**Background**
A firm leases ready-built assembly cells to makers of electronics and medical goods. Each cell needs a compact six-axis industrial arm for picking, placing and screwdriving. The arms run two shifts, are knocked, and go to a new customer several times a year. Local fitters look after them.

**Goals**
- Reach 600 mm from the base axis to the wrist centre.
- Carry 4 kg at the tool face, with handling loads there up to 120 N.
- Speeds from base to tool: 450, 450, 514, 555, 555 and 720°/s.
- Turn at least ±150° at the base, ±180° in forearm roll, ±120° in wrist tilt and ±300° at the tool.
- Repeat a position within ±0.03 mm.
- Bring nine signal wires and four 4 mm air lines at 5.9 bar to the forearm, with nothing outside the arm to snag.
- Hold its pose when power is cut, and keep its axis positions through storage.
- Let a fitter change any motor or belt with hand tools and re-zero without measuring gear.

**Constraints**
- 1,500 arms a year.
- At most 30 kg; base at most 200 mm wide, ending within 225 mm behind its axis, sockets included; at most 1,000 mm high when stretched upward.
- Bench: four M8 bolts on a 150 mm square, and two 6 mm pins 75 mm ahead of the axis, 110 mm apart. Some cells hang the arm from a ceiling frame.
- Tools: four M4 screws and a 5 mm dowel on the 31.5 mm circle of ISO 9409-1, with a 12 mm pilot.
- The separate controller supplies 200 V for 1,100 W of motors, through a 19-pin power and a 36-pin signal connector.
- Dry indoor air, 5 to 40 °C. ISO 10218-1 applies.
- The maker is an automation builder with machining, welding, sheet-metal and assembly shops, and regular suppliers of forgings, extrusions, mouldings, castings of all kinds, printed parts, gears, heat treatment, coatings, electronics and wiring.

## Design

I call the axes J1 (base) to J6 (tool).

**What 120 N at the tool face asks**

1. The arm is worst loaded when stretched level. The tool face is then 565 mm from J2, 315 from J3 and 65 from J5, so 120 N gives 68, 38 and 7.8 N m. The resting 4 kg gives 22, 12 and 2.6 N m. With the links' own weight I estimate 48 N m to hold at J2 and 19 at J3.

**600 mm from a small foot**

2. J2 stands 100 mm ahead of J1, and both links are 250 long: 100 + 250 + 250 = 600. With J2 over J1 the links would be 300 each, and the 120 N would ask 80 N m of J2.

3. The upper arm runs between two cheeks of the shoulder, and the elbow between two cheeks of the upper arm. One cheek holds the reducer. The other holds a hollow stub in a 50x65x7 ball bearing, through which the harness crosses the joint. Hung side by side, the shoulder's 134 mm body and the arm's 116 mm body would take 250 mm; the fork takes 198 over its covers.

4. Motors lie beside their joints and drive by toothed belt. A 400 W motor with brake and encoder is 112 mm long. In line with the J2 reducer it would end at least 173 mm from the arm's middle, where the covers now end at 99.

**Torque, speed and backlash**

5. All axes have strain wave reducers. One arc minute of play in a planetary gear at J2 is 0.16 mm at the tool face, five times the permitted error.

6. Ratings are the lesser of the reducer's own and motor torque × ratio × 0.72. For J2, 400 W at 3,000 rpm is 1.27 N m, and 1.27 × 80 × 0.72 = 73 N m. A 150 W motor would give 27, too little to hold the arm.

| Axis | Motor | Ratio | Rated / peak, N m | Asked: held / at 120 N |
|---|---|---|---|---|
| J1 | 400 W | 81.6 | 51 / 127 | 0 / 80, pushed sideways |
| J2 | 400 W | 80 | 73 / 178 | 48 / about 94 |
| J3 | 150 W | 70 | 24 / 56 | 19 / about 45 |
| J4 | 50 W | 64.3 | 7.3 / 22 | about 3 / about 8 |
| J5 | 50 W | 65 | 4.8 / 12 | about 3 / about 8 |
| J6 | 50 W | 50 | 4.8 / 12 | acceleration only |

At the asked speeds every motor turns at about 6,000 rpm. The J2 wave generator does too, which is fast for grease at size 25, so it runs in oil behind a lip seal. The cap has vent, level and drain holes, and is turned half round for a ceiling.

**A wrist that stays short**

7. The J6 motor sits in the forearm, and a belt and a pair of mitre gears carry its motion through the J5 axis. In the wrist, the 40 mm square motor would have to start outside the 20 mm wide middle ring. The tool face would then lie about 124 mm from J5, and 120 N would ask 15 N m of a 12 N m joint. The price is that tilting J5 turns J6 by a fiftieth as much, which the controller must cancel.

8. J5 and J6 share one output stage: a flat gear set and a thin crossed roller bearing, clamped by a hub inside and a nut outside. At J5, six screws clamp the gear ring to the cheek: 15 kN × 0.12 × 22 mm = 40 N m, against 12.

**One harness through four joints**

9. Wires and hoses rise through a 24 mm sleeve in J1, cross J2 and J3 in the 44 mm stubs, and pass J4 in a stainless steel tube of 17 mm bore. None goes past J5. After J4 the harness runs loose in a loop, so that 180° of twist spreads over 402 mm. That is 448° a metre on average, and the hoses bear 500. Turning J4 ±200° would make it 498 and leave nothing for the straight part, which takes more than its share, so J4 is held to the ±180° asked. Two other joints fail this sum. J1's ±170° over 328 mm is 518° a metre, so it must be held to the ±150° asked, which is 457. J3's 276° over 194 mm is 711 each way, even if the harness is laid untwisted at mid-range. It needs at least 276 mm between its ties, or a smaller range. Neither change is in the model yet, and both must be made before release.

**Stops, brakes and zero**

10. Every motor has a spring-applied brake, and a socket on the base releases the brakes on purpose. Bolt heads stop J1 at about 172°. Urethane buffers stop J2 and J3 half a degree past their range. J2's peak torque and the arm's weight put (178 + 48) / 0.046 = 4.9 kN on its 15 mm steel pin, 6.5 mm from the cheek. That is 4,900 × 6.5 / 331 = 96 MPa in bending.

11. A lithium cell keeps the encoders' turn counts, and a second socket takes the new cell before the old one leaves. Cut marks on each axis show its zero.

**Making 1,500 a year**

- *Base, shoulder, upper arm, elbow, forearm:* A356 aluminium, sand cast on the side, heat treated to T6, then machined. Hollows such as the upper arm's widen behind their openings, so a sand core can form them and a drawn steel core cannot. Most walls are 3.5 to 6 mm, draft is 1°, and the main machined faces carry at least 1.5 mm of stock.
- *Covers:* injection moulded flame-retardant ABS, 2 or 2.5 mm thick, with leaning walls that leave the mould freely.
- *Shafts:* turned 42CrMo4, except J4's in aluminium. Main bearing seats on the steel shafts are ground, and the J2 and J3 seal lands hardened.
- *Caps, rings and stubs:* turned aluminium. Hubs, nuts and tool flange are C45; the wrist cylinder is stainless.
- *Motor plates, brackets and panels:* laser-cut steel. Slots let each motor slide ±1.5 mm to tension its belt.
- *Bought:* motors, reducers, belts, pulleys, mitre gears, bearings, seals, sockets and fittings. Most outer bearing rings that sit in aluminium are bonded, because those bores widen when warm.

**Assembly**

1. Hang the J1 reducer under its ring, lower both into the base, lay the belt and raise the motor into it.
2. Bolt on the turning plate and shoulder.
3. Fit the J2 reducer to the upper arm and slide it between the cheeks; add input cap, stub, stop pin, motor and belt. Fit the elbow likewise, though its stop pin is already in the upper arm.
4. Bolt the forearm with its J4 reducer to the elbow from behind, then fit the bulkhead over the shaft's bearing, and the J4 motor and belt.
5. Build the wrist on the bench, picking shims for the roller bearings and mitre gears; slide it into the fork and fit both caps.
6. Fit the J5 and J6 motors and belts, boards and harness; close the covers and set the zeros.

**Service**

The J2, J3, J5 and J6 drives lie behind screwed side covers and J4's behind the elbow cover. J1's motor and belt come out through the bottom, with the arm off the bench. The J1 and J4 belts lie round the harness, which must be unplugged and drawn back first. The brakes sit in the motors, so with J2's or J3's motor or belt off, the arm can drop on the fitter. So the service manual must start these jobs with upper arm and forearm slung or propped against a fall to either side, in whatever pose they stopped. Two slings for 100 kg each must come in the box; manual and slings have still to be made part of the product. With J4's or J5's motor or belt off, the wrist can swing down, so the tool must come off first.

**Check against the brief**

- Reach: met, 600 mm.
- 4 kg: met on paper with its centre at the tool face; every joint holds it within its rating.
- 120 N: above the ratings of J1 to J5 but within their peaks, so for short loads only; to be tested.
- Speeds: not shown. J1 asks 75 × 81.6 = 6,120 motor rpm and the others about 6,000, but the model gives no top speed for the motors. Motors that reach these speeds must be specified before release; then to be tested under load.
- Ranges: met for J5 and J6, with ±135° and ±360°. J1 and J4 turn the ±150° and ±180° asked, but whether their harness bears that is to be tested.
- Repeatability: to be tested.
- Wires and air: routed inside, but J1 and J3 twist the hoses too far until J1's range and J3's harness or range are changed; pressure, flow and life under twist to be tested.
- Pose and position kept: provided by brakes and cell; holding torque of the brakes and cell life to be tested.
- Two shifts, knocks and 1,500 a year: open. The life of reducers, bearings and belts must be worked out from the cells' duty cycle, and the shop hours for each arm too; knocks are to be tested.
- Service: missed in part. Hand tools suffice, and the marks give back the right motor turn. But they can't give a new motor's exact zero: 0.2 mm at J1's mark, 63 mm out, is 2 mm at the tool face, so taught points must then be corrected. Each cell must get a fixed bush, through which a loose pin enters the tool flange's dowel hole at joint angles recorded when the cell is set up: with the other axes at theirs, the changed one is turned until the pin goes in. Where the bush stands in the cell, and what error its play leaves elsewhere in the reach, have to be worked out. J1's motor and belt also need the arm off the bench, and the J1 and J4 belts need the harness drawn back. Will the buyer accept both? Avoiding the first would take a new base casting.
- Mass: 27 kg in the model's specification, against 30 allowed; the pieces have still to be added up and the first arm weighed.
- Base: met, 180 mm wide, ending 199.5 mm behind the axis.
- Height: met, 320 + 250 + 250 + 65 = 885 mm.
- Bench, tool and controller connections: met. Motors total 1,100 W.
- Ceiling use, temperature and ISO 10218-1: to be tested.

**Weak spots I accept**

- J4 and J6 have no hard stops; their limits rest on encoder and controller.
- The straight part of the harness in J4 takes more than its share of twist and may pass the hoses' limit there, even with J4 held to ±180°, or 180 / 0.402 = 448° a metre on average. So it needs a life test and regular inspection; the test must show that the straight part stays under 500.
- A load centred 50 mm beyond the tool face asks 39 × 0.115 = 4.5 N m of J5, which with the wrist's own weight is about its rating. At 120 N it would ask 13.8 against a peak of 12, so such a load must be moved more gently.
- A runaway into the J2 stop spoils its pad.
- Heavy bosses on thin cast walls may hide voids, so the first castings are X-rayed.

**Zeros set by eye**

The model below doesn't have the cell's zero bush yet, and the bush holds up release.

design.py (build123d, millimetres) builds the pieces and their assembly, and ends with product, the parts list, where each made piece names the folder of its shop programs. Part 1 of 5:

FILE: design.py
"""Compact six-axis industrial arm: 600 mm reach, 4 kg payload, belt-driven strain wave reducers.

Each link is drawn in its own frame: x forward, y to the robot's left, z up, with the upper arm upright
and the forearm level. In shoulder and upper arm the belts run in the right cheek and the harness in the left;
the forearm has a belt in each cheek. Cap screws of drives and stops are class 12.9; these, the bearing nuts and all set screws and plugs get thread locker.
"""
import math
from collections import namedtuple
from functools import cache

from build123d import *


FORE, AFT, LEFT, RIGHT, UP, DOWN = (1, 0, 0), (-1, 0, 0), (0, 1, 0), (0, -1, 0), (0, 0, 1), (0, 0, -1)

# A machined feature: the tool comes from `way`, starts `over` above the spots and goes `depth` below them.
Cut = namedtuple("Cut", "name kind way spots d depth over", defaults=(0, 0, 0))
# A turned shape along z from `start`: (diameter, up to z) for each step outside and inside; blend: (diameter, z, radius) of an end's edge that is rounded.
Round = namedtuple("Round", "start outside inside chamfer blend", defaults=((), 0.4, ()))
Motor = namedtuple("Motor", "watts frame corner case brake encoder pilot pilot_h bolts screw ear shaft shaft_l belt_at")
Pulley = namedtuple("Pulley", "teeth bore width flanges flange_d flange_t nose nose_to screw screw_l")
CupUnit = namedtuple("CupUnit", "flange flange_t body length pilot bolts count screw output out_bolts out_count out_screw cup cam_w bore")
HollowUnit = namedtuple("HollowUnit", "flange body length cover cover_h spigot spigot_h cup shaft bore shaft_from shaft_to flange_holes flange_screw body_holes body_screw")
Drive = namedtuple("Drive", "link motor driver driven belt_teeth belt_w hub skew turn")


def polar(radius, angle, about=(0, 0)):
    return about[0] + radius * math.cos(math.radians(angle)), about[1] + radius * math.sin(math.radians(angle))


def bolt_circle(diameter, count, first=0, about=(0, 0)):
    return [polar(diameter / 2, first + 360 * k / count, about) for k in range(count)]


def at_x(x, points):
    return [(x, p[0], p[1]) for p in points]


def at_y(y, points):
    return [(p[0], y, p[1]) for p in points]


def at_z(z, points):
    return [(p[0], p[1], z) for p in points]


def both_u(points):
    """The points, and back again through their mirror images in the first coordinate."""
    return [*points, *[(-p[0], *p[1:]) for p in reversed(points) if p[0]]]


def both_v(points):
    return [*points, *[(p[0], -p[1], *p[2:]) for p in reversed(points) if p[1]]]


def oblong(u0, v0, u1, v1, r):
    """The corner circles of a rounded rectangle."""
    return [(u0 + r, v0 + r, r), (u1 - r, v0 + r, r), (u1 - r, v1 - r, r), (u0 + r, v1 - r, r)]


def frame(origin, z, x=None):
    return Plane(origin, x_dir=x, z_dir=z).location


def point(place, at=(0, 0, 0)):
    return tuple((place * Pos(*at)).position)


def heading(place, way=UP):
    return tuple((place * Pos(*way)).position - place.position)


def centres(drive):
    """The distance between two pulleys at which their belt is taut."""
    span = BELT_PITCH * (drive.belt_teeth - (drive.driver.teeth + drive.driven.teeth) / 2)
    step = BELT_PITCH * (drive.driven.teeth - drive.driver.teeth) / math.pi
    return (span + math.sqrt(span**2 - 2 * step**2)) / 4


def motor_seat(drive):
    """The motor's flange face in its link: z along the shaft, x along the slots of its plate."""
    return drive.hub * Pos(-centres(drive), 0, -drive.motor.belt_at) * Rot(0, 0, drive.skew)


# ---------------------------------------------------------------- axes
POSE = {"J1": 57.5, "J2": -120, "J3": 180, "J4": 0, "J5": 30, "J6": 0}
RANGE = {"J1": (-170, 170), "J2": (-160, 65), "J3": (-51, 225), "J4": (-180, 180), "J5": (-135, 135), "J6": (-360, 360)}
J2_AT = (100, 320)
UPPER_ARM, FOREARM, TOOL_FACE = 250, 250, 65
J3_AT, J5_AT = (0, UPPER_ARM), (FOREARM, 0)

TABLE_TOP = 13.4  # z = 0 is at the tips of the foot bolts, which stand this deep in the table
BASE = Pos(0, 0, TABLE_TOP) * Rot(0, 0, -90)
SHOULDER = BASE * Rot(0, 0, POSE["J1"])
ARM = SHOULDER * Pos(J2_AT[0], 0, J2_AT[1]) * Rot(0, -POSE["J2"], 0)
ELBOW = ARM * Pos(0, 0, UPPER_ARM) * Rot(0, -POSE["J3"], 0)
FORE_ARM = ELBOW * Rot(POSE["J4"], 0, 0)
WRIST = FORE_ARM * Pos(FOREARM, 0, 0) * Rot(0, -POSE["J5"], 0)
FLANGE = WRIST * Rot(POSE["J6"], 0, 0)
LINKS = {"base": BASE, "shoulder": SHOULDER, "upper arm": ARM, "elbow": ELBOW, "forearm": FORE_ARM, "wrist": WRIST, "flange": FLANGE}

# ---------------------------------------------------------------- shop sizes
DRAFT = math.tan(math.radians(1))
STOCK, CAST_GAP = 1.5, 0.3  # left on cast faces that are machined; by which a raw face stands back beside them
PLAY, TIGHT, RUN = 0.04, 0.03, 0.05  # off a pilot, on a pressed seat, between the rings of a bought unit
SNUG, GROUND, LEAD_IN = 0.015, 0.009, 0.4  # on a turned seat, and on a ground m5 seat under a C3 bearing; the chamfer at a bore's mouth
BOND = 0.03  # room for retaining compound round an outer ring
END_GAP = 0.2  # by which a face stands clear where another one must bear
PITCH = {3: 0.5, 4: 0.7, 5: 0.8, 6: 1, 8: 1.25, 10: 1.5}
CLEAR = {3: 3.4, 4: 4.5, 5: 5.5, 6: 6.6, 8: 9}
CAP_HEAD = {3: (5.5, 2.5), 4: (7, 3), 5: (8.5, 4), 6: (10, 5), 8: (13, 6), 10: (16, 8)}  # ISO 4762: head, key
BUTTON_HEAD = {3: (5.7, 1.65, 2), 4: (7.6, 2.2, 2.5)}  # ISO 7380: head, height, key
SUNK_HEAD, SINK_TOOL = 6.72, 8  # ISO 10642 M3
WASHER = {4: (4.3, 9, 0.8), 5: (5.3, 10, 1), 8: (8.4, 16, 1.6)}  # ISO 7089
GEAR_WASHER, END_WASHER, EARTH_WASHER = (3.2, 9, 0.8), (5.3, 20, 2), (4.3, 8, 0.5)
CLINCH_HOLE = 4.2
BEARINGS = {"684": (4, 9, 4), "688": (8, 16, 5), "6902": (15, 28, 7), "6805": (25, 37, 7), "6810": (50, 65, 7), "6709": (45, 55, 6), "RAU4005": (40, 51, 5)}
LARGE_KEY, SMALL_KEY = (5, 12, 3), (2, 6, 1.2)  # DIN 6885 A: width, length, depth in the shaft
FLAT = 0.5  # depth of the flat under a set screw
MARK_R = 0.75  # half the width of a zero mark; each axis has a pair, which line up at its zero

# ---------------------------------------------------------------- drives
MOTOR_400 = Motor(400, 60, 77, 66, 26, 20, 50, 3, 70, 4, 6, 14, 19, 12.5)
MOTOR_150 = Motor(150, 40, 53, 64, 20, 16, 30, 2.5, 46, 3, 5, 8, 13.5, 9)
MOTOR_50 = MOTOR_150._replace(watts=50, case=32)
BELT_PITCH, BELT_BACK, PITCH_LINE = 3, 1.3, 0.38  # 3GT belts
GROOVE_DEPTH, GROOVE_R, GROOVE_TIP_R, GROOVE_MOUTH = 1.14, 0.85, 0.25, 2.3  # the 3GT pulley groove
PULLEY_30 = Pulley(30, 14, 10, 2, 33, 1.5, 18, 9, 4, 5)
PULLEY_48 = Pulley(48, 38, 10, 2, 50, 1.5, 40.4, 8.5, 0, 0)  # its lip is screwed to the end of the reducer's hollow shaft
LIP_BORE, LIP_T, LIP_SCREWS = 28.2, 3, bolt_circle(33.5, 6)
PULLEY_20 = Pulley(20, 8, 7, 2, 23, 1, 10.4, 5.3, 3, 4)
PULLEY_28 = Pulley(28, 8, 7, 2, 30, 1, 10.4, 5.3, 3, 6)
PULLEY_32 = PULLEY_28._replace(teeth=32, flange_d=34)
# One pulley of each pair has no outer flange, so that the belt slides on.
OPEN_PULLEY_30, OPEN_PULLEY_28 = PULLEY_30._replace(flanges=1), PULLEY_28._replace(flanges=1)
PLAIN_PULLEY_20, PLAIN_PULLEY_26 = PULLEY_20._replace(flanges=0), PULLEY_28._replace(teeth=26, flanges=0)
PLAIN_PULLEY_36 = Pulley(36, 25, 9, 0, 0, 0, 0, 0, 3, 3)
J2_BELT_Z, J3_BELT_Z, WRIST_BELT_Y = 27.5, 21, 41  # from the reducer's face; from the forearm's middle
SHOULDER_GAP, ARM_GAP = 61, 69  # half the room between the cheeks
DRIVES = {
    "J1": Drive("base", MOTOR_400, OPEN_PULLEY_30, PULLEY_48, 97, 9, frame((0, 0, 143.5), UP, FORE) * Rot(0, 0, 11), 0, 0),
    "J2": Drive("shoulder", MOTOR_400, PULLEY_30, OPEN_PULLEY_30, 102, 9, frame((J2_AT[0], -SHOULDER_GAP - J2_BELT_Z, J2_AT[1]), RIGHT, FORE) * Rot(0, 0, 39), 0, 15),
    "J3": Drive("upper arm", MOTOR_150, PULLEY_32, OPEN_PULLEY_28, 137, 6, frame((0, -ARM_GAP - J3_BELT_Z, UPPER_ARM), RIGHT, UP) * Rot(0, 0, -1.6), 0, 0),
    "J4": Drive("elbow", MOTOR_50, PULLEY_28, PLAIN_PULLEY_36, 66, 6, frame((-57, 0, 0), AFT, UP), 0, 0),
    "J5": Drive("forearm", MOTOR_50, PULLEY_20, PLAIN_PULLEY_26, 86, 6, frame((FOREARM, WRIST_BELT_Y, 0), LEFT, FORE), 0, 180),
    "J6": Drive("forearm", MOTOR_50, PULLEY_20, PLAIN_PULLEY_20, 111, 6, frame((FOREARM, -WRIST_BELT_Y, 0), RIGHT, FORE) * Rot(0, 0, 5.5), -5.5, 0),
}
SEAT = {joint: motor_seat(drive) for joint, drive in DRIVES.items()}
MotorPlate = namedtuple("MotorPlate", "motor thickness screw slots outline turn", defaults=(0,))
SLOT_TRAVEL, MOTOR_GAP = 3, 1.3
LARGE_PLATE = MotorPlate(MOTOR_400, 4, 5, ((-38, 0), (38, -28), (38, 28)), ((-39, 0, 8), (-24, -24, 6), (39, -28, 7), (39, 28, 7), (-24, 24, 6)))
TURNED_PLATE = MotorPlate(MOTOR_400, 4, 5, ((-38, -11), (27, -33), (35, 22)), ((-38.5, -11, 7), (-17.5, -29.5, 6), (28, -33, 7), (36, 22, 7), (17.5, 29.5, 6), (-30, 17.5, 6)), DRIVES["J2"].turn)
SMALL_PLATE = MotorPlate(MOTOR_50, 3, 4, tuple(both_u(both_v([(7, 26.5)]))), tuple(both_u(both_v([(8, -26.5, 5.5), (16, -16, 4)]))))
CORNER_PLATE = MotorPlate(MOTOR_50, 3, 4, ((-28, -11), (-28, 11), (7, 28)), ((-30, -14, 6), (16, -16, 4), (16, 16, 4), (9, 28, 6), (4, 28, 6), (-30, 11, 6)))
# The J4 plate and the bulkhead are cut away on the left, where the motor's plugs and leads pass as it slides in.
NOTCHED_PLATE = MotorPlate(MOTOR_50, 3, 4, ((-7, -26.5), (7, -26.5), (13, 26.5)),
                           ((-16, -16, 4), (-8, -26.5, 5.5), (8, -26.5, 5.5), (16, -16, 4), (14, 26.5, 5.5), (12, 26.5, 5.5), (3.5, 23, -3), (-16, 16, 4)))
PLATES = {"J1": LARGE_PLATE, "J2": TURNED_PLATE, "J3": SMALL_PLATE, "J4": NOTCHED_PLATE, "J5": SMALL_PLATE, "J6": CORNER_PLATE}
PLATE_HOLES = {joint: [point(SEAT[joint], (*slot, plate.thickness * (joint == "J1"))) for slot in plate.slots] for joint, plate in PLATES.items()}

UNIT_FLANGE_T, OUTPUT_THREAD, OUTPUT_PILOT = 10, 13.5, 3
J1_UNIT = HollowUnit(110, 90, 30, 85, 9, 0, 0, 62, 38, 29, -22, 29, tuple(bolt_circle(102, 12)), 4, tuple(bolt_circle(77, 8, 22.5)), 5)
J4_UNIT = HollowUnit(80, 64, 34, 50, 3, 45, 3, 43, 25, 19, -2, 50, tuple(bolt_circle(74, 8, 22.5)), 3, tuple(polar(27, a) for a in (-45, 0, 45, 135, 180, 225)), 3)
J2_UNIT = CupUnit(107, 10, 86, 46, 67, 96, 10, 5, 58, 42, 8, 8, 62, 14, 14)
J3_UNIT = CupUnit(79, 8, 63, 34, 48, 71, 8, 4, 38, 27, 6, 5, 43, 10, 8)
GEAR_SET_D, GEAR_SET_T, GEAR_SET_L, GEAR_SET_CUP, GEAR_SET_PILOT, GEAR_SET_BOSS = 50, 4.5, 11, 35.6, 14, 7.5  # flat size 14 set
GEAR_SET_HOLES, GEAR_SET_PINS, GEAR_SET_OUTPUT = bolt_circle(44, 6, 30), bolt_circle(44, 2, 60), bolt_circle(22, 8, 22.5)
MITRE_MODULE, MITRE_TEETH, MITRE_FACE, MITRE_BACK, MITRE_BACKLASH = 1.5, 16, 5, 19.5, 0.03
MITRE_FRONT, MITRE_BORE = 9.4, 8

# ---------------------------------------------------------------- base
FOOT, FOOT_T, FOOT_SEAT, FOOT_R = 180, 17, 15, 14
FOOT_HOLES = both_u(both_v([(75, 75)]))
BOLT_RELIEF = [(0, 18.2), (11, 18.5), (8.8, 39), (0, 40)]  # a scoop in the box's side over each rear bolt
COLUMN_R, COLUMN_WALL, BASE_TOP, BASE_BORE = 80, 6, 170, 126
PAD_Y, PAD_Z, PAD_L, PAD_H = 77, 154, 90, 18
PAD_HOLES = both_u([(37.5, PAD_Z)])
BOX_END, BOX_HALF = -156, 66
BOX_SIDE = [(BOX_END - STOCK, -STOCK, 2), (-40, -STOCK, 2), (-40, 167, 2), (-80, 167, 20), (BOX_END - STOCK, 152, 2)]
BOX_SECTION = both_u([(BOX_HALF, -10, 2), (BOX_HALF, 119, 10), (45, 175, 2)])
BOX_ROOM_SIDE = [(BOX_END - 6, 7, 3), (-30, 7, 3), (-30, 152, 3), (-86, 152, 3), (-90, 160, 3), (BOX_END - 6, 146, 3)]
BOX_SCREWS = both_u([(58, 10), (43, 145)])
BOX_BOSS = (-86, -16)
BOTTOM_PLATE, BOTTOM_T, BOTTOM_RECESS = [(0, 0, 84), (-106, -18, 44)], 2.5, 3
BOTTOM_SCREWS = [(79.5, 0), (0, 79.5), (0, -79.5), (-140, 2), (-118, -55.5)]
DECK_Z, DECK_T = PLATE_HOLES["J1"][0][2], 10  # the J1 motor hangs under this deck
BASE_LUG_X = -104
RING_TOP, COLLAR_D, COLLAR_TOP, TURNING_TOP = 186.5, 126, 196, 197
J1_RING = Round(166, [(BASE_BORE - 0.15, BASE_TOP), (2 * COLUMN_R, RING_TOP), (COLLAR_D, COLLAR_TOP)], [(J1_UNIT.flange, BASE_TOP), (92, RING_TOP), (99, COLLAR_TOP)], 0.6)
RING_SCREWS, RING_SCREW_SEAT = bolt_circle(144, 8, 22.5), 180
J1_FIXED_STOP, J1_MOVING_STOP = polar(72, 225), (58, 58)
J1_UNIT_AT = Pos(0, 0, BASE_TOP - UNIT_FLANGE_T)
SHOULDER_PILOT = 60
TURNING_PLATE = Round(187, [(98, TURNING_TOP), (SHOULDER_PILOT - PLAY, 200)], [(J1_UNIT.body, 190), (44, 195), (36, 200)], 0.5)
J1_SLEEVE = Round(128, [(26.6, 190), (44 + 2 * TIGHT, 195)], [(24, 195)], 0.4)  # its flange is shut in between reducer and turning plate

PANEL_T = 2
PANEL = both_u([(65, 2, 6), (65, 119, 10), (52, 152, 6)])
SOCKET_PLATE_AT, SOCKET_PLATE_D = (15, 56), 95
SOCKET_PLATE_SCREWS = bolt_circle(86, 4, 30, SOCKET_PLATE_AT)
ROUND_SOCKETS, ROUND_SOCKET_THREAD = [(34, 56), (-4, 56)], 25
EARTH_HOLES = [(SOCKET_PLATE_AT[0] + 12 * k, 31) for k in range(-2, 3)]
BASE_FITTINGS, EXHAUST_AT = [(-48, 97 - 19 * k) for k in range(4)], (-37, 22)
USER_SOCKET_AT, BRAKE_SOCKET_AT = (-26, 122), (20, 122)
SOCKET_TAIL, DSUB_TAIL, NIPPLE_TAIL, AIR_PORT, FITTING_HOLE = 10, 5, 7.5, (9, 0, -6.5), 6.4
LID, LID_T, LID_SCREWS = oblong(-8.5, 109.5, 48.5, 134.5, 3), 6, [(-5, 122), (45, 122)]
DSUB = {9: (31, 25, 17, 20.5), 15: (39, 33.3, 25.3, 28.8)}  # IEC 60807 shells E and A: flange, screw pitch, shell, cut-out for rear mounting
DSUB_CUTOUT_H, DSUB_CUTOUT_R, DSUB_HOLE = 11.4, 3.4, 3.1  # the plug's shell enters the cut-out and goes its full 6 on to the socket

# ---------------------------------------------------------------- shoulder
RIM, COVER_H, COVER_WALL, COVER_LEAN, COVER_SEAT, RIM_WALL = 85, 14, 2.5, 7, 3, 4.5
COVER_EDGE_R, COVER_INNER_R = 3.5, 2  # round the top of a side cover
Gate = namedtuple("Gate", "x y angle width depth", defaults=(6, 1.4))  # a cover's edge gate, clear of the face that seats, and the way its runner leaves
SHOULDER_GATE, ARM_GATE, FORE_GATE, REAR_GATE = Gate(10, 198, -90), Gate(0, 62, -90), Gate(65.5, 15, 180), Gate(-3, 0, 0)
SHOULDER_HALF, SHOULDER_FLOOR, SHOULDER_TOP = 67, 207, 302
SLOPE_FROM, SLOPE = 8, math.tan(math.radians(31))  # the roof falls away under the upper arm when it leans back
SHOULDER_CHEEK = [(10, 248, 50), (34.5, 259.5, 45), (108, 225, -35), (*J2_AT, 58), (9, 344.5, -35), (25, 253, 56.5)]
SHOULDER_SCREWS = [(69, 360, 128), (131, 281, -52), (33, 211, -56), (-21, 280, 137)]  # x, z, the way its notch opens
SHOULDER_PLAN = both_v([(68, 0, 100), (67, SHOULDER_HALF, 7), (-57, SHOULDER_HALF, 7), (-79.5, 30, 7), (-80, 0, 100)])
SHOULDER_SIDE = [(-90, 198.5, 2), (78, 198.5, 2), (78, 219.5, 2), (SLOPE_FROM + 48.5, SHOULDER_TOP - 48.5 * SLOPE, 5), (SLOPE_FROM, SHOULDER_TOP, 8), (-10, SHOULDER_TOP, 2), (-90, 246, 2)]
SHOULDER_ROOM = [(-90, 205, 3), (70, 205, 3), (70, 228.5, 3), (53, 270.3, 4), (10.3, 296, 4), (2, 296, 3), (-3, 291, 3), (-11, 291, 2), (-18, 300, 1), (-90, 250, 1)]
SEAM = Pos(-5, 0, SHOULDER_TOP) * Rot(0, -35, 0)
REAR_COVER_SIDE = [(-90, 235, 1), (0, 235, 1), (0, 303, 1), (-22, 303, 8), (-58, 286.5, 8), (-90, 260, 1)]
REAR_COVER_SCREWS = [(-18, 57, 90), (-18, -57, -90), (-84, 0, 180)]
SHOULDER_MOUNTS = [(-48, 213), (-48, 253)]
J2_WALL, STUB_WALL, J2_CAP_TOP, J3_CAP_TOP, STUB_TOP = 8, 6, 12, 9, 9
J2_UNIT_AT = frame((J2_AT[0], -SHOULDER_GAP, J2_AT[1]), RIGHT, FORE)
J2_STUB_AT = frame((J2_AT[0], SHOULDER_GAP, J2_AT[1]), LEFT, FORE)
DRIVER_HOLES = [(x, y, SHOULDER_TOP - (x - SLOPE_FROM) * SLOPE - 2) for x, y in J1_UNIT.body_holes if x > 0]  # the key reaches the front J1 screws through these
CABLE_WINDOW = [(-6, 272, 15), (-14, 262, 16)]
OVERRUN = 0.5  # degrees past the range of J2 and J3 at which their buffers touch
J2_STOP_R, J2_STOP_ANGLE, J2_GROOVE_W, J2_GROOVE_DEPTH, J2_PAD_LEAD = 46, 42.5, 16, 10, 12
J2_STOP_AT, J2_STOP_SEAT, J2_STOP_D = polar(J2_STOP_R, J2_STOP_ANGLE, J2_AT), 81, 15
# Peak torque and weight put 4.9 kN on the pin, 35 MPa on its pad; a runaway at full speed about 24 kN, 480 MPa in the pin, and the pad is then renewed.
J2_STOP_PIN = Round(50, [(J2_STOP_D + TIGHT, J2_STOP_SEAT), (18, J2_STOP_SEAT + 2.5)], (), 0.5)
J2_PAD_ANGLES = (J2_STOP_ANGLE - RANGE["J2"][1] - OVERRUN - J2_PAD_LEAD, J2_STOP_ANGLE - RANGE["J2"][0] + OVERRUN + J2_PAD_LEAD)
J2_CAP = Round(-4.5, [(67 - PLAY, -3.2), (64.5, -1.2), (67 - PLAY, J2_WALL), (85, J2_CAP_TOP), (38, 18.5)], [(28 + BOND, 8.5), (25, 11.5), (28 + BOND, 18.5)])
J2_CAP_SCREWS = bolt_circle(76, 4, 45)
# The oil stands 17 below the axis, at the level plug's lower edge and under the seal's lip; it is filled at the vent. On a ceiling the cap is turned half round.
OIL_VENT, *OIL_PLUGS = [polar(25, angle) for angle in (90, -35, -90)]  # vent, level, drain
SEALING_WASHER, VENT_THREAD = (6.2, 10, 1), 7  # DIN 7603 A
J2_SEAL, J3_SEAL = (18, 28), (10, 16)  # their lips run on lands that are induction hardened and plunge ground
J2_SHAFT = Round(-19.8, [(14 - PLAY, -6), (J2_SEAL[0], 1.5), (15 + GROUND, 18.3), (14 - PLAY, 34)])
STUB = Round(-8.5, [(50 + SNUG, -1), (54 - PLAY, STUB_WALL), (70, STUB_TOP)], [(44, STUB_TOP)], 0.8)  # its shoulder stays clear of the bearing: the reducer locates the joint
STUB_SCREWS = bolt_circle(62, 4, 45)

# ---------------------------------------------------------------- upper arm
ARM_HALF, ARM_WALL, HUB_FACE = 58, 5, 59.5
GATE_PAD = -58.6  # a small flat where the gate is milled off
ARM_WAIST, ARM_EDGE_R, ARM_FORK_BLEND = (149, 66), 6, 2.5
ARM_SIDE = both_u([(0, 0, 57.5), (*ARM_WAIST, -100), (9, 118, 39.3), (294, 192, -250), (*J3_AT, 49)])
ARM_CHEEK = both_u([(11, 100, 38), (294, 192, -250), (*J3_AT, 49)])
ARM_CHEEK_END = oblong(-50.5, 62, 50.5, 200, 40)
ARM_SCREWS = [(42, UPPER_ARM, 0), (-42, UPPER_ARM, 180), (42, 130, 0), (-42, 130, 180)]
SADDLE_R, SADDLE_CORNER, SCOOP_R, SCOOP_WALL, SCOOP_ANGLES = 120, 32, 68.5, 3.5, (36.7, -41)
ARM_REAR_MOUNTS, ARM_FRONT_MOUNTS = [(-46, -76, 222), (-47.5, -76, 140)], [(49, 75, 106), (49, -75, 106)]
ARM_STOP_HOLES = both_u([(40, 64)])
J3_WALL = 6
J3_STOP_AT, J3_PIN_SEAT, J3_STOP_D = polar(65.9, -91, J3_AT), 78, 24
J3_STOP_PIN = Round(61.3, [(J3_STOP_D + 0.05, J3_PIN_SEAT), (27, J3_PIN_SEAT + 1.5)], (), 0.5)
J3_BUMPER = (J3_STOP_D - 1, 30, 8)  # a urethane tyre, stretched on to the pin; peak torque presses a bolt head into it with 1 kN
J3_UNIT_AT = frame((0, -ARM_GAP, UPPER_ARM), RIGHT, FORE) * Rot(0, 0, 22.5)
J3_STUB_AT = frame((0, ARM_GAP, UPPER_ARM), LEFT, FORE)
J2_OUTPUT_Y, J2_OUTPUT_WALL = -SHOULDER_GAP + J2_UNIT.length, 8
J3_CAP = Round(-4.5, [(48 - PLAY, -3.2), (45.5, -1.2), (48 - PLAY, J3_WALL), (62, J3_CAP_TOP), (26, 15.7)], [(16 + BOND, 5.5), (14, 10.7), (16 + BOND, 15.7)])
J3_CAP_SCREWS = bolt_circle(55, 4, 22.5)
J3_SHAFT = Round(-15.8, [(8 - PLAY, -6), (J3_SEAL[0], 0.5), (8 + GROUND, 15.5), (8 - PLAY, 25.5)])

# ---------------------------------------------------------------- elbow
ELBOW_FRONT, ELBOW_REAR, ELBOW_TOP, ELBOW_BELLY, ELBOW_WALL, ELBOW_HUB_R, ELBOW_HUB = 62, -55, 61, -76.5, 4, 49, 67.5
ELBOW_SECTION = both_u([(0, -77.2, 100), (40, ELBOW_BELLY, 3), (42.5, -49.5, 2), (55, -42, 3), (56.5, 0, 100), (55, 46.5, 8), (41, 48, 3), (22, 60.3, 3), (0, 60.7, 100)])
ELBOW_SIDE = [(ELBOW_REAR - STOCK - 1, -90, 2), (8.5, -90, 2), (ELBOW_FRONT + 0.5, -49.5, 3), (ELBOW_FRONT + 0.5, 46.5, 3), (14, 71, 2), (ELBOW_REAR - STOCK - 1, 71, 2)]
ELBOW_PLAN = oblong(-80, -57, ELBOW_FRONT + 1, 57, 7)
ELBOW_COVER_SIDE = [(-45, 75, 1), (-52, 75, 1), (-75.5, 33, 4), (-86, 15, 4), (-86, -26, 4), (-73.5, -61, 8), (-50, -84, 1), (-45, -84, 1)]
ELBOW_COVER_PLAN = both_v([(-45, 70, 1), (-66, 70, 1), (-90, 36.5, 1)])
ELBOW_SCREWS = [(47.5, 40, 40), (-47.5, 40, 140), (34.5, -71, -45), (-34.5, -71, -135)]
ELBOW_MOUNTS = both_v([(0, 12.5), (-25, 12.5)])
LAMP_AT, LAMP_SEAT, LAMP_THREAD = (25, -17), 59.5, 6
J3_STOPS, J3_SPARE_STOP, J3_STOP_SEAT = [polar(57.5, 25), polar(57.5, -21)], polar(57.5, 45), 60
HATCH, HATCH_T, HATCH_SEAT = oblong(-29.5, -30, 24.5, 30, 3), 1.5, -76
HATCH_SCREWS = both_v([(21, 25), (-26, 25)])
J3_OUTPUT_Y, J3_OUTPUT_WALL = -ARM_GAP + J3_UNIT.length, 6
ROOT = 64  # the forearm begins at the J4 reducer's output face
J4_UNIT_AT = frame((ROOT, 0, 0), AFT, UP)
J4_FIXED_X, J4_WALL = ROOT - J4_UNIT.length, 6
BULKHEAD_X, BULKHEAD_T = -48, 8
BULKHEAD = [(-32, -63, 3), (-21.5, -63, 1), (-21.5, -28.5, 3), (21.5, -28.5, 3), (21.5, -43, 1), (32, -43, 3), (49, -33, 3), (49, -21, 3), (24, -15, 4), (24, 12, 4),
            (44, 12, 2), (44, 32, 2), (20, 41, 4), (6, 54, 3), (-6, 54, 3), (-31, 37, 4), (-26, -12, 6), (-49, -21, 3), (-49, -33, 3), (-32, -40, 3)]
BULKHEAD_SCREWS = [(44, -27), (-44, -27), (0, 49)]
J4_SHAFT = Round(-61.5, [(25 - PLAY, -48), (25 + SNUG, -40), (28, 10), (34, 26)], [(20, -35), (24.6, 13.5), (25, 26)])
J4_COUPLING_X = 20
# A thin steel tube lines the J4 bore and turns with the forearm; its rear end runs in the guide. At each end the harness bends over a rounded mouth that covers the tube's rim.
SLEEVE_D, SLEEVE_BORE, SLEEVE_END, SLEEVE_SEAT, SLEEVE_MOUTH, SLEEVE_PLAY = 18, 17, 71, 30, 25, 0.1
J4_SLEEVE = Round(-65, [(SLEEVE_D, SLEEVE_END)], [(SLEEVE_BORE, SLEEVE_END)], 0.1)
SLEEVE_FLANGE = Round(67.1, [(SLEEVE_SEAT - BOND, SLEEVE_END), (SLEEVE_MOUTH - 0.2, 74.3)], [(SLEEVE_D + SLEEVE_PLAY, SLEEVE_END), (SLEEVE_BORE, 74.3)], 0.3, (SLEEVE_BORE, 74.3, 2.8))
GUIDE_T, GUIDE_BORE, GUIDE_SPACER_H, GUIDE_SCREWS = 6, SLEEVE_BORE - 0.5, 15, bolt_circle(57, 2)
GUIDE_AT = frame((BULKHEAD_X - GUIDE_SPACER_H, 0, 0), AFT, LEFT) * Rot(0, 0, -40)
GUIDE_BLANK = Round(0, [(68, GUIDE_T)], [(SLEEVE_D + 2 * SLEEVE_PLAY, 2.5), (GUIDE_BORE, GUIDE_T)], 0.3, (GUIDE_BORE, GUIDE_T, 3))
GUIDE = [(*GUIDE_SCREWS[0], 4.5), (0, 0, 19.5), (*GUIDE_SCREWS[1], 4.5), (0, 0, 19.5)]  # it also keeps the harness off the pulley

# ---------------------------------------------------------------- forearm
FORE_HALF, FORE_TOP, FORE_WALL, ROOT_WALL, FORK_X, FORK_HALF, FORK_SEAT, CAP_SEAT = 43, 46, 3.5, 9, 182, 33, 30, 34
FORE_NOSE = [(165, -16, 30), (243, -181, -150), (*J5_AT, 31)]
FORE_SIDE = both_v([(ROOT - STOCK + 5, -41, 5), *FORE_NOSE])
FORE_COVER = both_v([(70.5, -34, 5), (95, -79, -40), (143, -16, 30), *FORE_NOSE])
FORE_SCREWS = [(277, 0, 0), (238, 27, 90), (238, -27, -90), (174, 40.5, 75), (174, -40.5, -75), (70, 0, 180)]
FORE_COVER_H, FORE_BULGE_H, FORE_COVER_WALL, FORE_COVER_SEAT = 4.5, 12.5, 2, 1.5
BULGE_FOOT, BULGE_TOP = (62, 180, 45), (71, 165, 32.5)  # from x, to x, half height
GUARD_RIB, GUARD_RIB_EDGE = oblong(139.3, -28, 140.7, 28, 0.3), 3  # inside the cover; it keeps the harness's loop off the J5 pulley
RAMP_FROM, RAMP_TO, RAMP_Z, RAMP_HALF, KEEL_HALF = 97, 141, 39, 37, 31.5
WRIST_SCOOP_AT, WRIST_SCOOP_ANGLE, WRIST_SCOOP_R, FORE_FORK_BLEND = 160, 39, 48, 1.5
FORE_MOUNTS = [(FOREARM, 38.5, 31), (FOREARM, -38.5, 31), (169, 38.5, 45.8), (169, -38.5, 45.8)]
CHEEK_NICKS = both_v([(211, 35.3)])
J5_STOP_PAD = (28, 12, 10)  # in the fork's root; the wrist cylinder meets it a degree past each end of the range
# The hood is cast with the forearm. Its mouth leans back, so that a hooded D-sub plug clears the ramp, and a steel plate with the user's sockets closes it.
HOOD_TOP, HOOD_TILT, HOOD_MOUTH_HALF, HOOD_SILL_X = 59, 15, 31, 95
HOOD_FACE = Pos(95.5, 0, 48) * Rot(0, -HOOD_TILT, 0) * frame((0, 0, 0), FORE, LEFT)
HOOD_LEDGE = HOOD_FACE * frame((0, -10, 0), LEFT, AFT)
HOOD_SIDE = [(ROOT - 0.8, 38, 1), (100, 38, 1), (94, HOOD_TOP + 1.5, 1), (82, HOOD_TOP + 1.5, 1), (ROOT - 0.8, FORE_TOP, 1)]
HOOD_SECTION = both_u([(54, 20, 1), (54, 41, 1), (23, HOOD_TOP, 3)])
HOOD_ROOM = [(ROOT + ROOT_WALL + 0.5, 30, 1), (HOOD_SILL_X, 30, 1), (HOOD_SILL_X, RAMP_Z, 1), (103, RAMP_Z + 1.5, 1), (103, 57, 1), (82.5, 57, 1), (ROOT + ROOT_WALL + 0.5, 50, 3)]
HOOD_FITTINGS, HOOD_SCREWS = both_u([(26.5, -4.5), (20.5, 3.2)]), [(29, 3, 45), (-29, 3, 135)]
# A pull of 100 N across the plug, 25 out, asks 160 N of each screw.
USER_PLATE, USER_PLATE_T = both_u([(34, -9.5, 1.5), (34, 4.5, 2), (23, 11, 3)]), 1.5

# ---------------------------------------------------------------- wrist
WRIST_D, WRIST_HALF, NECK, NECK_HALF, GEAR_ROOM, GEAR_ROOM_STEP, GEAR_ROOM_FLOOR = 62, 10, 32, 22, 37, 10.5, 14
WRIST_RING = both_v([(0, 0, WRIST_D / 2), (24.5, -NECK_HALF - 6, -6), (NECK - 1, 1 - NECK_HALF, 1)])
NECK_SCREWS, NECK_SCREW_SEAT = both_u(both_v([(5.5, 11.5)])), 36.5
# The output stage of J5 and J6, measured from the back of the gear set: a hub clamps the crossed roller's inner ring, and a nut, which carries the seal, its outer ring.
ROLLER_Z, SEAL_Z, NUT_END, HUB_WEB, HUB_PILOT = 10.5, 15.5, 19.5, 13, 36
NUT_THREAD, NUT_PITCH, NUT_PILOT, NUT_RELIEF, WRIST_SEAL, BACKING_RING = 56, 0.75, 55, (56.2, 14.5, 16), (42, 48), (45, 55 - PLAY, 1)
# An inner ring is up to 0.12 narrow. Ring and room are gauged, and a shim of 0.05 to 0.3, in steps of 0.01, is picked to nip it.
NIP, SLIP, ROLLER_SHIM = 0.02, 0.01, (40.1, 43, 0.1)  # the nip; the play of the rings on their seats; the shim for a ring of full width
OUTPUT_HUB = Round(ROLLER_Z - 1, [(ROLLER_SHIM[1], ROLLER_Z - ROLLER_SHIM[2] + NIP), (40 - SLIP, SEAL_Z - 0.3)], [(29.5, GEAR_SET_L), (GEAR_SET_PILOT + 0.5, HUB_WEB), (HUB_PILOT, SEAL_Z - 0.3)], 0.3)
BEARING_NUT = Round(ROLLER_Z + 0.3, [(NUT_PILOT - PLAY, SEAL_Z), (NUT_THREAD, NUT_END)], [(51 + SLIP, SEAL_Z), (WRIST_SEAL[1] + BOND, NUT_END)], 0.3)
# The rim stands clear of the cheek, so that the six screws clamp the circular spline: 15 kN hold 40 N m by friction, against a peak of 12.
J5_RING = Round(FORK_SEAT - NUT_END, [(WRIST_D, FORK_SEAT - END_GAP)],
                [(d, FORK_SEAT - z) for d, z in ((NUT_THREAD, NUT_RELIEF[2]), NUT_RELIEF[:2], (NUT_PILOT, ROLLER_Z), (48, 9), (38, GEAR_SET_T), (GEAR_SET_D, END_GAP))], 0.3)
# Two dowels are pressed into this ring and slide in the cheek; in each piece both holes are reamed in one clamping.
DOWEL_SLIP_HOLE, DOWEL_POSITION = 3.03, 0.02  # a stock oversize reamer; the zone in which each hole's axis lies
DOWEL_FOOT = 21.8  # a dowel stands on its hole's floor and ends 0.2 under the cap
# Each cap is a pilot through its cheek, and its bore passes the J5 wave generator. The wrist's resting faces get liquid gasket.
WRIST_CAP_BORE, WRIST_CAP_TOP, WRIST_CAP_SCREWS, RING_SCREW_Y = 35, 36.5, bolt_circle(40, 2, 120), 33
WRIST_CAP = [circle for lobe, screw in zip(bolt_circle(40, 6), GEAR_SET_HOLES) for circle in ((*lobe, 3), (*screw, -3.5))]  # its lobes shut the dowels in
# This ring slides on its bearing: pushed home, the wrist enters the fork with 0.5 to spare, and the screws then draw the ring out to its cheek.
J6_RING = Round(J5_RING.start, [(WRIST_D, FORK_SEAT)], [(55 + BOND, 17.5), (52, 18), (WRIST_CAP_BORE, FORK_SEAT)], 0.3)
WRIST_BEARING_Z, GEAR_BEARING_Z, GEAR_COLLAR_Z, NECK_BEARING_Z = 30.7, 20, 25, 29.5
# The mitres' mesh is set at assembly: behind each gear a shim of 0.1 to 1.1, in steps of 0.02, is picked for a centred contact mark and 0.06 to 0.1 of backlash.
GEAR_SHIM = (8.1, 10.5, GEAR_BEARING_Z - MITRE_BACK)  # the shim for parts of nominal size
MITRE_SHAFT_TIP = MITRE_FRONT + 0.6  # each shaft ends inside its gear, so that the washer clamps the gear on the thinnest shim too
CIRCLIP_GROOVE, CIRCLIP_T, J5_CIRCLIP_Z, J6_CIRCLIP_Z = 7.6, 0.8, 23.5, 46.5  # DIN 471 for an 8 shaft, against each wave generator
J5_CAP = Round(30.3, [(WRIST_CAP_BORE - PLAY, CAP_SEAT), (47, WRIST_CAP_TOP)], [(16 + BOND, 35.7), (13, WRIST_CAP_TOP)], 0.3)
# The gear screw clamps gear, shim and inner ring against the cross shaft's collar. The cap's land takes the gear's thrust and stops short of the second bearing.
J6_CAP = Round(GEAR_BEARING_Z, J5_CAP.outside, [(16 + BOND, GEAR_COLLAR_Z), (14, WRIST_BEARING_Z - END_GAP), (16 + BOND, WRIST_CAP_TOP)], 0.3)
J5_SHAFT = Round(17.3, [(3.99, 21), (5.4, 21.7), (8 - PLAY, J5_CIRCLIP_Z - 0.9), (CIRCLIP_GROOVE, J5_CIRCLIP_Z), (8 - PLAY, 29.5), (10, WRIST_BEARING_Z), (8 + GROUND, 35.5), (8 - PLAY, 44.5)], (), 0.3)
CROSS_SHAFT = Round(MITRE_SHAFT_TIP, [(8 - PLAY, GEAR_BEARING_Z), (8 + GROUND, GEAR_COLLAR_Z), (10, WRIST_BEARING_Z), (8 + GROUND, 35.5), (8 - PLAY, 44.5)], (), 0.3)
J6_SHAFT = Round(MITRE_SHAFT_TIP, [(8 - PLAY, GEAR_BEARING_Z), (8 + GROUND, GEAR_COLLAR_Z), (10, NECK_BEARING_Z), (8 + GROUND, 34.5), (8 - PLAY, J6_CIRCLIP_Z), (CIRCLIP_GROOVE, J6_CIRCLIP_Z + 0.9), (8 - PLAY, 48.4)], (), 0.3)
J6_SET_Z, FLANGE_SCREW_SEAT = 40, 60
WRIST_CYLINDER = Round(NECK, [(60, J6_SET_Z + NUT_END)],
                       [(16 + BOND, 34.6), *[(d, J6_SET_Z + z) for d, z in ((13, 0), (GEAR_SET_D, GEAR_SET_T), (51, ROLLER_Z - BACKING_RING[2]), (NUT_PILOT, NUT_RELIEF[1]), NUT_RELIEF[::2], (NUT_THREAD, NUT_END))]], 0.3,
                       (60, NECK, 3))
TOOL_FLANGE = Round(49, [(GEAR_SET_PILOT - PLAY, J6_SET_Z + HUB_WEB), (HUB_PILOT - PLAY, J6_SET_Z + SEAL_Z), (WRIST_SEAL[0], 60), (60, TOOL_FACE)], (), 0.3)
TOOL_HOLES, TOOL_PIN = bolt_circle(31.5, 4, 45), polar(15.75, -90)  # the 31.5 circle of ISO 9409-1

# ---------------------------------------------------------------- boards and harness holders
BOARD_T, BRACKET_T, BRACKET_W, BRACKET_LEG, BRACKET_FOOT, BRACKET_R = 1.6, 1.5, 12, 32, 24, 1.5
GYRO_BOARD, BATTERY_BOARD, BOARD_CORNER, BOARD_HOLE = (40, 24), (52, 24), 2, 3.2
BOARD_HOLES = {size: both_u([(size[0] / 2 - 4, 0)]) for size in (GYRO_BOARD, BATTERY_BOARD)}
SHOULDER_GYRO_AT = Rot(0, 0, 207) * Pos(60, 0, 212) * Rot(0, 0, 90)
SPACER_H = 4
ELBOW_GYRO_AT = frame((BULKHEAD_X - SPACER_H, -8, 32), AFT, RIGHT)
BATTERY_BOARD_AT = frame((2, 73, 231), LEFT, AFT)
CELL_CLIP_AT = frame((52, 70, 238), LEFT, FORE) * Rot(0, 0, -45)
CELL_D, CELL_L, CELL_Z = 17, 33.5, 13
BRACKET_HOLES, BRACKET_TIES, TIE_NOTCH = [(10, 0), (19, 0)], (14, 26), 2
BRACKETS = {"base": frame((BASE_LUG_X - BRACKET_T, 42, 54), FORE, DOWN), "shoulder": frame((-38, 0, 214), UP, AFT), "elbow": frame((BULKHEAD_X - BRACKET_T, 37, 7.5), FORE, UP)}
BRIDGE = [(3, -32, 2), (11, -32, 2), (11, 5, 2), (-5, 5, 1), (-5, -5, 1), (-2.5, -5, 0.5), (-2.5, -3.5, 0.5), (3, -3.5, 0.8)]
BRIDGE_HOLES = [(7, -17), (7, -27)]
CABLE_POST = both_v([(-32, -5, 2), (-2.5, -5, 0.5), (-2.5, -3.5, 0.5), (2.5, -3.5, 0.5), (2.5, -5, 0.5), (6, -5, 2)])
POST_AT, POST_HOLES = frame((84, 30, 0), LEFT, UP), [(-17, 0), (-27, 0)]
BRACKET_PAD, BRIDGE_PAD, BUNDLE_AT = (28, 7, 1), (16, 7, 1), 8.2  # rubber under the harness, whose middle lies this far off the steel
GLIDE_TAPE, GLIDE_TAPE_W, GLIDE_TAPE_T = 12, 25, 0.5  # it is folded over the J6 motor's corner, where the harness slides: each leg, width, thickness
BRIDGES = {"shoulder": frame((26, 77, 284), LEFT, FORE) * Rot(0, 0, 155), "upper arm": frame((0, 78, 138), LEFT, UP)}
EARTHS = {"base": frame((BASE_LUG_X, 54, 25), AFT, UP), "shoulder": frame((-55, 22, 214), UP, FORE), "upper arm": frame((22, 78, 145), LEFT, UP),
          "elbow": frame((BULKHEAD_X, 31, -26), AFT, UP), "forearm": frame((81, -31, 13), RIGHT, FORE) * Rot(0, 0, 25)}  # a bare seat on each link; the lead leaves along x


def on(place, points, z=0):
    """Points of a piece's own plane, in its link."""
    return [point(place, (p[0], p[1], z)) for p in points]


def pocket(name, way, lift, level, circles, height):
    """A milled floor at `level`, bounded by a line drawn round the circles."""
    return Cut(name, "pocket", way, lift(level, circles), [2 * c[2] for c in circles], 0, height)


def earth_cuts(link):
    way, spots = heading(EARTHS[link]), [point(EARTHS[link])]
    return [Cut("earth seat", "flat", way, spots, 13, 0, 2), Cut("earth screw", "tap", way, spots, 4, 9)]

# ---------------------------------------------------------------- machining of the castings
BASE_CUTS = [
    Cut("foot", "face", DOWN, [(0, 0, 0)], over=4),
    pocket("bottom plate recess", DOWN, at_z, BOTTOM_RECESS, [(x, y, r + 0.5) for x, y, r in BOTTOM_PLATE], BOTTOM_RECESS),
    pocket("reference edge", DOWN, at_z, FOOT_T + 2, oblong(FOOT / 2, -100, FOOT / 2 + 20, 100, 9.5), FOOT_T + 2),
    Cut("motor plate seats", "flat", DOWN, PLATE_HOLES["J1"], 20, 0, 2),
    Cut("motor plate screws", "tap", DOWN, PLATE_HOLES["J1"], 5, 13),
    Cut("bottom plate screws", "tap", DOWN, at_z(BOTTOM_RECESS, BOTTOM_SCREWS), 3, 7),
    Cut("foot bolts", "drill", DOWN, at_z(0, FOOT_HOLES), 11, 19),
    Cut("locating hole", "ream", DOWN, [(75, 55, 0)], 6, 8),
    pocket("locating slot", DOWN, at_z, 8, [(75, -56, 3), (75, -54, 3)], 8),
    Cut("top", "face", UP, [(0, 0, BASE_TOP)], over=2),
    Cut("ring pilot", "round", UP, [(0, 0, BASE_TOP)], BASE_BORE, 19),
    *[pocket("bolt seat", UP, at_z, FOOT_SEAT, oblong(x * 1.1 - 16, y * 1.1 - 16, x * 1.1 + 16, y * 1.1 + 16, 9.5), 3) for x, y in FOOT_HOLES if x > 0],
    Cut("ring screws", "tap", UP, at_z(BASE_TOP, RING_SCREWS), 6, 12),
    Cut("range stop seat", "flat", UP, at_z(168, [BOX_BOSS]), 10, 2, 1),
    pocket("connector plate face", AFT, at_x, BOX_END, oblong(-BOX_HALF - 2, -2, BOX_HALF + 2, 155, 5.5), 2.8),
    Cut("bracket seat", "flat", AFT, on(BRACKETS["base"], BRACKET_HOLES, BRACKET_T), 20, 0, 2),
    Cut("connector plate screws", "tap", AFT, at_x(BOX_END, BOX_SCREWS), 4, 8),
    Cut("bracket screws", "tap", AFT, on(BRACKETS["base"], BRACKET_HOLES, BRACKET_T), 3, 9),
    *earth_cuts("base"),
    *[cut for way in (LEFT, RIGHT) for cut in (
        pocket("rear bolt seat", way, at_y, way[1] * (BOX_HALF + 0.5), oblong(-102, FOOT_SEAT, -57.5, FOOT_SEAT + 20, 9.5), 25),
        pocket("side pad", way, at_y, way[1] * PAD_Y, oblong(-56, PAD_Z - PAD_H / 2 - 1, 56, 174, 5.5), 3.2),
        Cut("side pad screws", "tap", way, at_y(way[1] * PAD_Y, PAD_HOLES), 8, 16),
        Cut("side pad dowel", "ream", way, [(0, way[1] * PAD_Y, PAD_Z)], 6, 5))],
]
SHOULDER_CUTS = [
    *[cut for way in (RIGHT, LEFT) for cut in (
        Cut("cover rim", "face", way, [(0, way[1] * RIM, 0)], over=2),
        Cut("cover screws", "tap", way, at_y(way[1] * RIM, SHOULDER_SCREWS), 4, 9),
        Cut("accessory holes", "tap", way, at_y(way[1] * SHOULDER_HALF, SHOULDER_MOUNTS), 4, 7))],
    Cut("input cap seat", "round", RIGHT, on(J2_UNIT_AT, [(0, 0)], J2_WALL), 88, 0, 2),
    Cut("input cap bore", "bore", RIGHT, on(J2_UNIT_AT, [(0, 0)], J2_WALL), J2_UNIT.pilot, J2_WALL + 2),
    Cut("reducer seat", "back", RIGHT, on(J2_UNIT_AT, [(0, 0)]), 111, 2, J2_UNIT.pilot),
    Cut("reducer screw seats", "flat", RIGHT, on(J2_UNIT_AT, bolt_circle(J2_UNIT.bolts, J2_UNIT.count), J2_WALL), 9.5, 0, 2),
    Cut("reducer screws", "drill", RIGHT, on(J2_UNIT_AT, bolt_circle(J2_UNIT.bolts, J2_UNIT.count), J2_WALL), CLEAR[5], J2_WALL + 1),
    Cut("motor plate seats", "flat", RIGHT, PLATE_HOLES["J2"], 16, 0, 2),
    Cut("motor plate screws", "tap", RIGHT, PLATE_HOLES["J2"], 5, 9),
    Cut("input cap screws", "tap", RIGHT, on(J2_UNIT_AT, J2_CAP_SCREWS, J2_WALL), 4, J2_WALL + 2),
    Cut("stub seat", "round", LEFT, on(J2_STUB_AT, [(0, 0)], STUB_WALL), 72, 0, 16),
    Cut("stub bore", "bore", LEFT, on(J2_STUB_AT, [(0, 0)], STUB_WALL), 54, STUB_WALL + 1),
    Cut("stub screws", "tap", LEFT, on(J2_STUB_AT, STUB_SCREWS, STUB_WALL), 3, STUB_WALL + 1),
    Cut("stop pin seat", "flat", LEFT, at_y(J2_STOP_SEAT, [J2_STOP_AT]), 18.5, 0, 6),
    Cut("stop pin", "ream", LEFT, at_y(J2_STOP_SEAT, [J2_STOP_AT]), J2_STOP_D, J2_STOP_SEAT - SHOULDER_GAP + 1),
    *[cut for spots in (on(BATTERY_BOARD_AT, BOARD_HOLES[BATTERY_BOARD]), on(BRIDGES["shoulder"], BRIDGE_HOLES), on(CELL_CLIP_AT, [(0, 0)])) for cut in (
        Cut("boss tops", "flat", LEFT, spots, 11, 0, 2),
        Cut("boss screws", "tap", LEFT, spots, 3, 8))],
    Cut("underside", "face", DOWN, [(0, 0, TURNING_TOP)], over=3),
    Cut("turning plate pilot", "bore", DOWN, [(0, 0, TURNING_TOP)], SHOULDER_PILOT, 12.5),
    Cut("J1 screw seat", "back", DOWN, [(0, 0, SHOULDER_FLOOR)], 87, 2, SHOULDER_PILOT),
    Cut("J1 screws", "drill", DOWN, at_z(TURNING_TOP, J1_UNIT.body_holes), CLEAR[5], 11),
    Cut("J1 stop bolt", "tap", DOWN, at_z(TURNING_TOP, [J1_MOVING_STOP]), 10, 15),
    Cut("driver holes", "flat", UP, DRIVER_HOLES, 6, 7, 4),
    *[cut for spots in (on(SHOULDER_GYRO_AT, BOARD_HOLES[GYRO_BOARD]), on(BRACKETS["shoulder"], BRACKET_HOLES)) for cut in (
        Cut("boss tops", "flat", UP, spots, 11, 0, 2),
        Cut("boss screws", "tap", UP, spots, 3, 8))],
    *earth_cuts("shoulder"),
    pocket("zero mark recess", FORE, at_x, 66, oblong(-8, 190, 8, 229, 4), 3),
    pocket("zero mark", FORE, at_x, 65.5, [(0, 197, MARK_R), (0, 207, MARK_R)], 0.5),
    pocket("J2 zero mark", FORE, at_x, J2_AT[0] + 57, [(-SHOULDER_GAP - 3, J2_AT[1], 1.5), (2 - SHOULDER_GAP, J2_AT[1], 1.5)], 2),
    Cut("rear cover seat", "pocket", heading(SEAM), on(SEAM, oblong(-102, -71, 5, 71, 10)), [20] * 4, 0, 4),
    Cut("rear cover screws", "tap", heading(SEAM), on(SEAM, REAR_COVER_SCREWS), 4, 12.5),
]
J2_GROOVE = Cut("J2 stop groove", "groove", LEFT, at_y(HUB_FACE, [polar(J2_STOP_R, a) for a in (J2_PAD_ANGLES[0], sum(J2_PAD_ANGLES) / 2, J2_PAD_ANGLES[1])]), J2_GROOVE_W, J2_GROOVE_DEPTH)
ARM_CUTS = [
    *[cut for way in (RIGHT, LEFT) for cut in (
        Cut("cover rim", "face", way, [(0, way[1] * RIM, 0)], over=2),
        Cut("hub face", "round", way, [(0, way[1] * HUB_FACE, 0)], 118, 0, 2),
        Cut("cover screws", "tap", way, at_y(way[1] * RIM, ARM_SCREWS), 4, 9))],
    Cut("reducer flange room", "round", RIGHT, [(0, -HUB_FACE, 0)], 109, 10),
    Cut("reducer room floor", "round", RIGHT, [(0, J2_OUTPUT_Y - OUTPUT_PILOT, 0)], 90, 0, 2),
    Cut("reducer output pilot", "bore", RIGHT, [(0, J2_OUTPUT_Y - OUTPUT_PILOT, 0)], J2_UNIT.output, OUTPUT_PILOT),
    Cut("datum bore", "bore", RIGHT, [(0, J2_OUTPUT_Y, 0)], 25, J2_OUTPUT_WALL + 2),
    Cut("reducer output screws", "drill", RIGHT, at_y(J2_OUTPUT_Y, bolt_circle(J2_UNIT.out_bolts, J2_UNIT.out_count)), CLEAR[8], 11),
    Cut("input cap seat", "round", RIGHT, on(J3_UNIT_AT, [(0, 0)], J3_WALL), 66, 0, 2),
    Cut("input cap bore", "bore", RIGHT, on(J3_UNIT_AT, [(0, 0)], J3_WALL), J3_UNIT.pilot, J3_WALL + 2),
    Cut("reducer seat", "back", RIGHT, on(J3_UNIT_AT, [(0, 0)]), 81, 2, J3_UNIT.pilot),
    Cut("reducer screw seats", "flat", RIGHT, on(J3_UNIT_AT, bolt_circle(J3_UNIT.bolts, J3_UNIT.count), J3_WALL), 8, 0, 2),
    Cut("reducer screws", "drill", RIGHT, on(J3_UNIT_AT, bolt_circle(J3_UNIT.bolts, J3_UNIT.count), J3_WALL), CLEAR[4], J3_WALL + 1),
    Cut("input cap screws", "tap", RIGHT, on(J3_UNIT_AT, J3_CAP_SCREWS, J3_WALL), 3, J3_WALL + 1),
    Cut("motor plate seats", "flat", RIGHT, PLATE_HOLES["J3"], 13, 0, 2),
    Cut("motor plate screws", "tap", RIGHT, PLATE_HOLES["J3"], 4, 13.5),
    Cut("bearing shoulder", "round", LEFT, [(0, HUB_FACE, 0)], 61, 16),
    Cut("bearing seat", "bore", LEFT, [(0, HUB_FACE, 0)], 65 + BOND, 7),
    Cut("output screw seat", "round", LEFT, [(0, J2_OUTPUT_Y + J2_OUTPUT_WALL, 0)], 57, 0, 2),
    J2_GROOVE,
    Cut("stub seat", "round", LEFT, on(J3_STUB_AT, [(0, 0)], STUB_WALL), 72, 0, 2),
    Cut("stub bore", "bore", LEFT, on(J3_STUB_AT, [(0, 0)], STUB_WALL), 54, STUB_WALL + 1),
    Cut("stub screws", "tap", LEFT, on(J3_STUB_AT, STUB_SCREWS, STUB_WALL), 3, STUB_WALL + 1),
    Cut("stop pin seat", "round", LEFT, at_y(J3_PIN_SEAT, [J3_STOP_AT]), 38, 0, 2),
    Cut("stop pin", "bore", LEFT, at_y(J3_PIN_SEAT, [J3_STOP_AT]), J3_STOP_D, J3_PIN_SEAT - ARM_GAP + 1),
    Cut("bridge seats", "flat", LEFT, on(BRIDGES["upper arm"], BRIDGE_HOLES), 11, 0, 2),
    Cut("bridge screws", "tap", LEFT, on(BRIDGES["upper arm"], BRIDGE_HOLES), 3, 9),
    *earth_cuts("upper arm"),
    Cut("range stop seats", "flat", LEFT, at_y(ARM_HALF, ARM_STOP_HOLES), 11, 4),
    Cut("range stop screws", "tap", LEFT, at_y(ARM_HALF - 4, ARM_STOP_HOLES), 6, 9),
    Cut("rear accessory holes", "tap", AFT, ARM_REAR_MOUNTS, 4, 7, 1),
    Cut("front accessory holes", "tap", FORE, ARM_FRONT_MOUNTS, 4, 7, 1),
    pocket("J2 zero mark", RIGHT, at_y, 4 - HUB_FACE, [(58.5, 0, 1.5), (61, 0, 1.5)], 4 + STOCK),
    pocket("J3 zero mark", RIGHT, at_y, 1 - ARM_GAP, [(-51.2, UPPER_ARM, 2.7), (-53, UPPER_ARM, 2.7)], RIM - ARM_GAP + 1),
    Cut("gate", "face", DOWN, [(0, 0, GATE_PAD)], over=3),
]
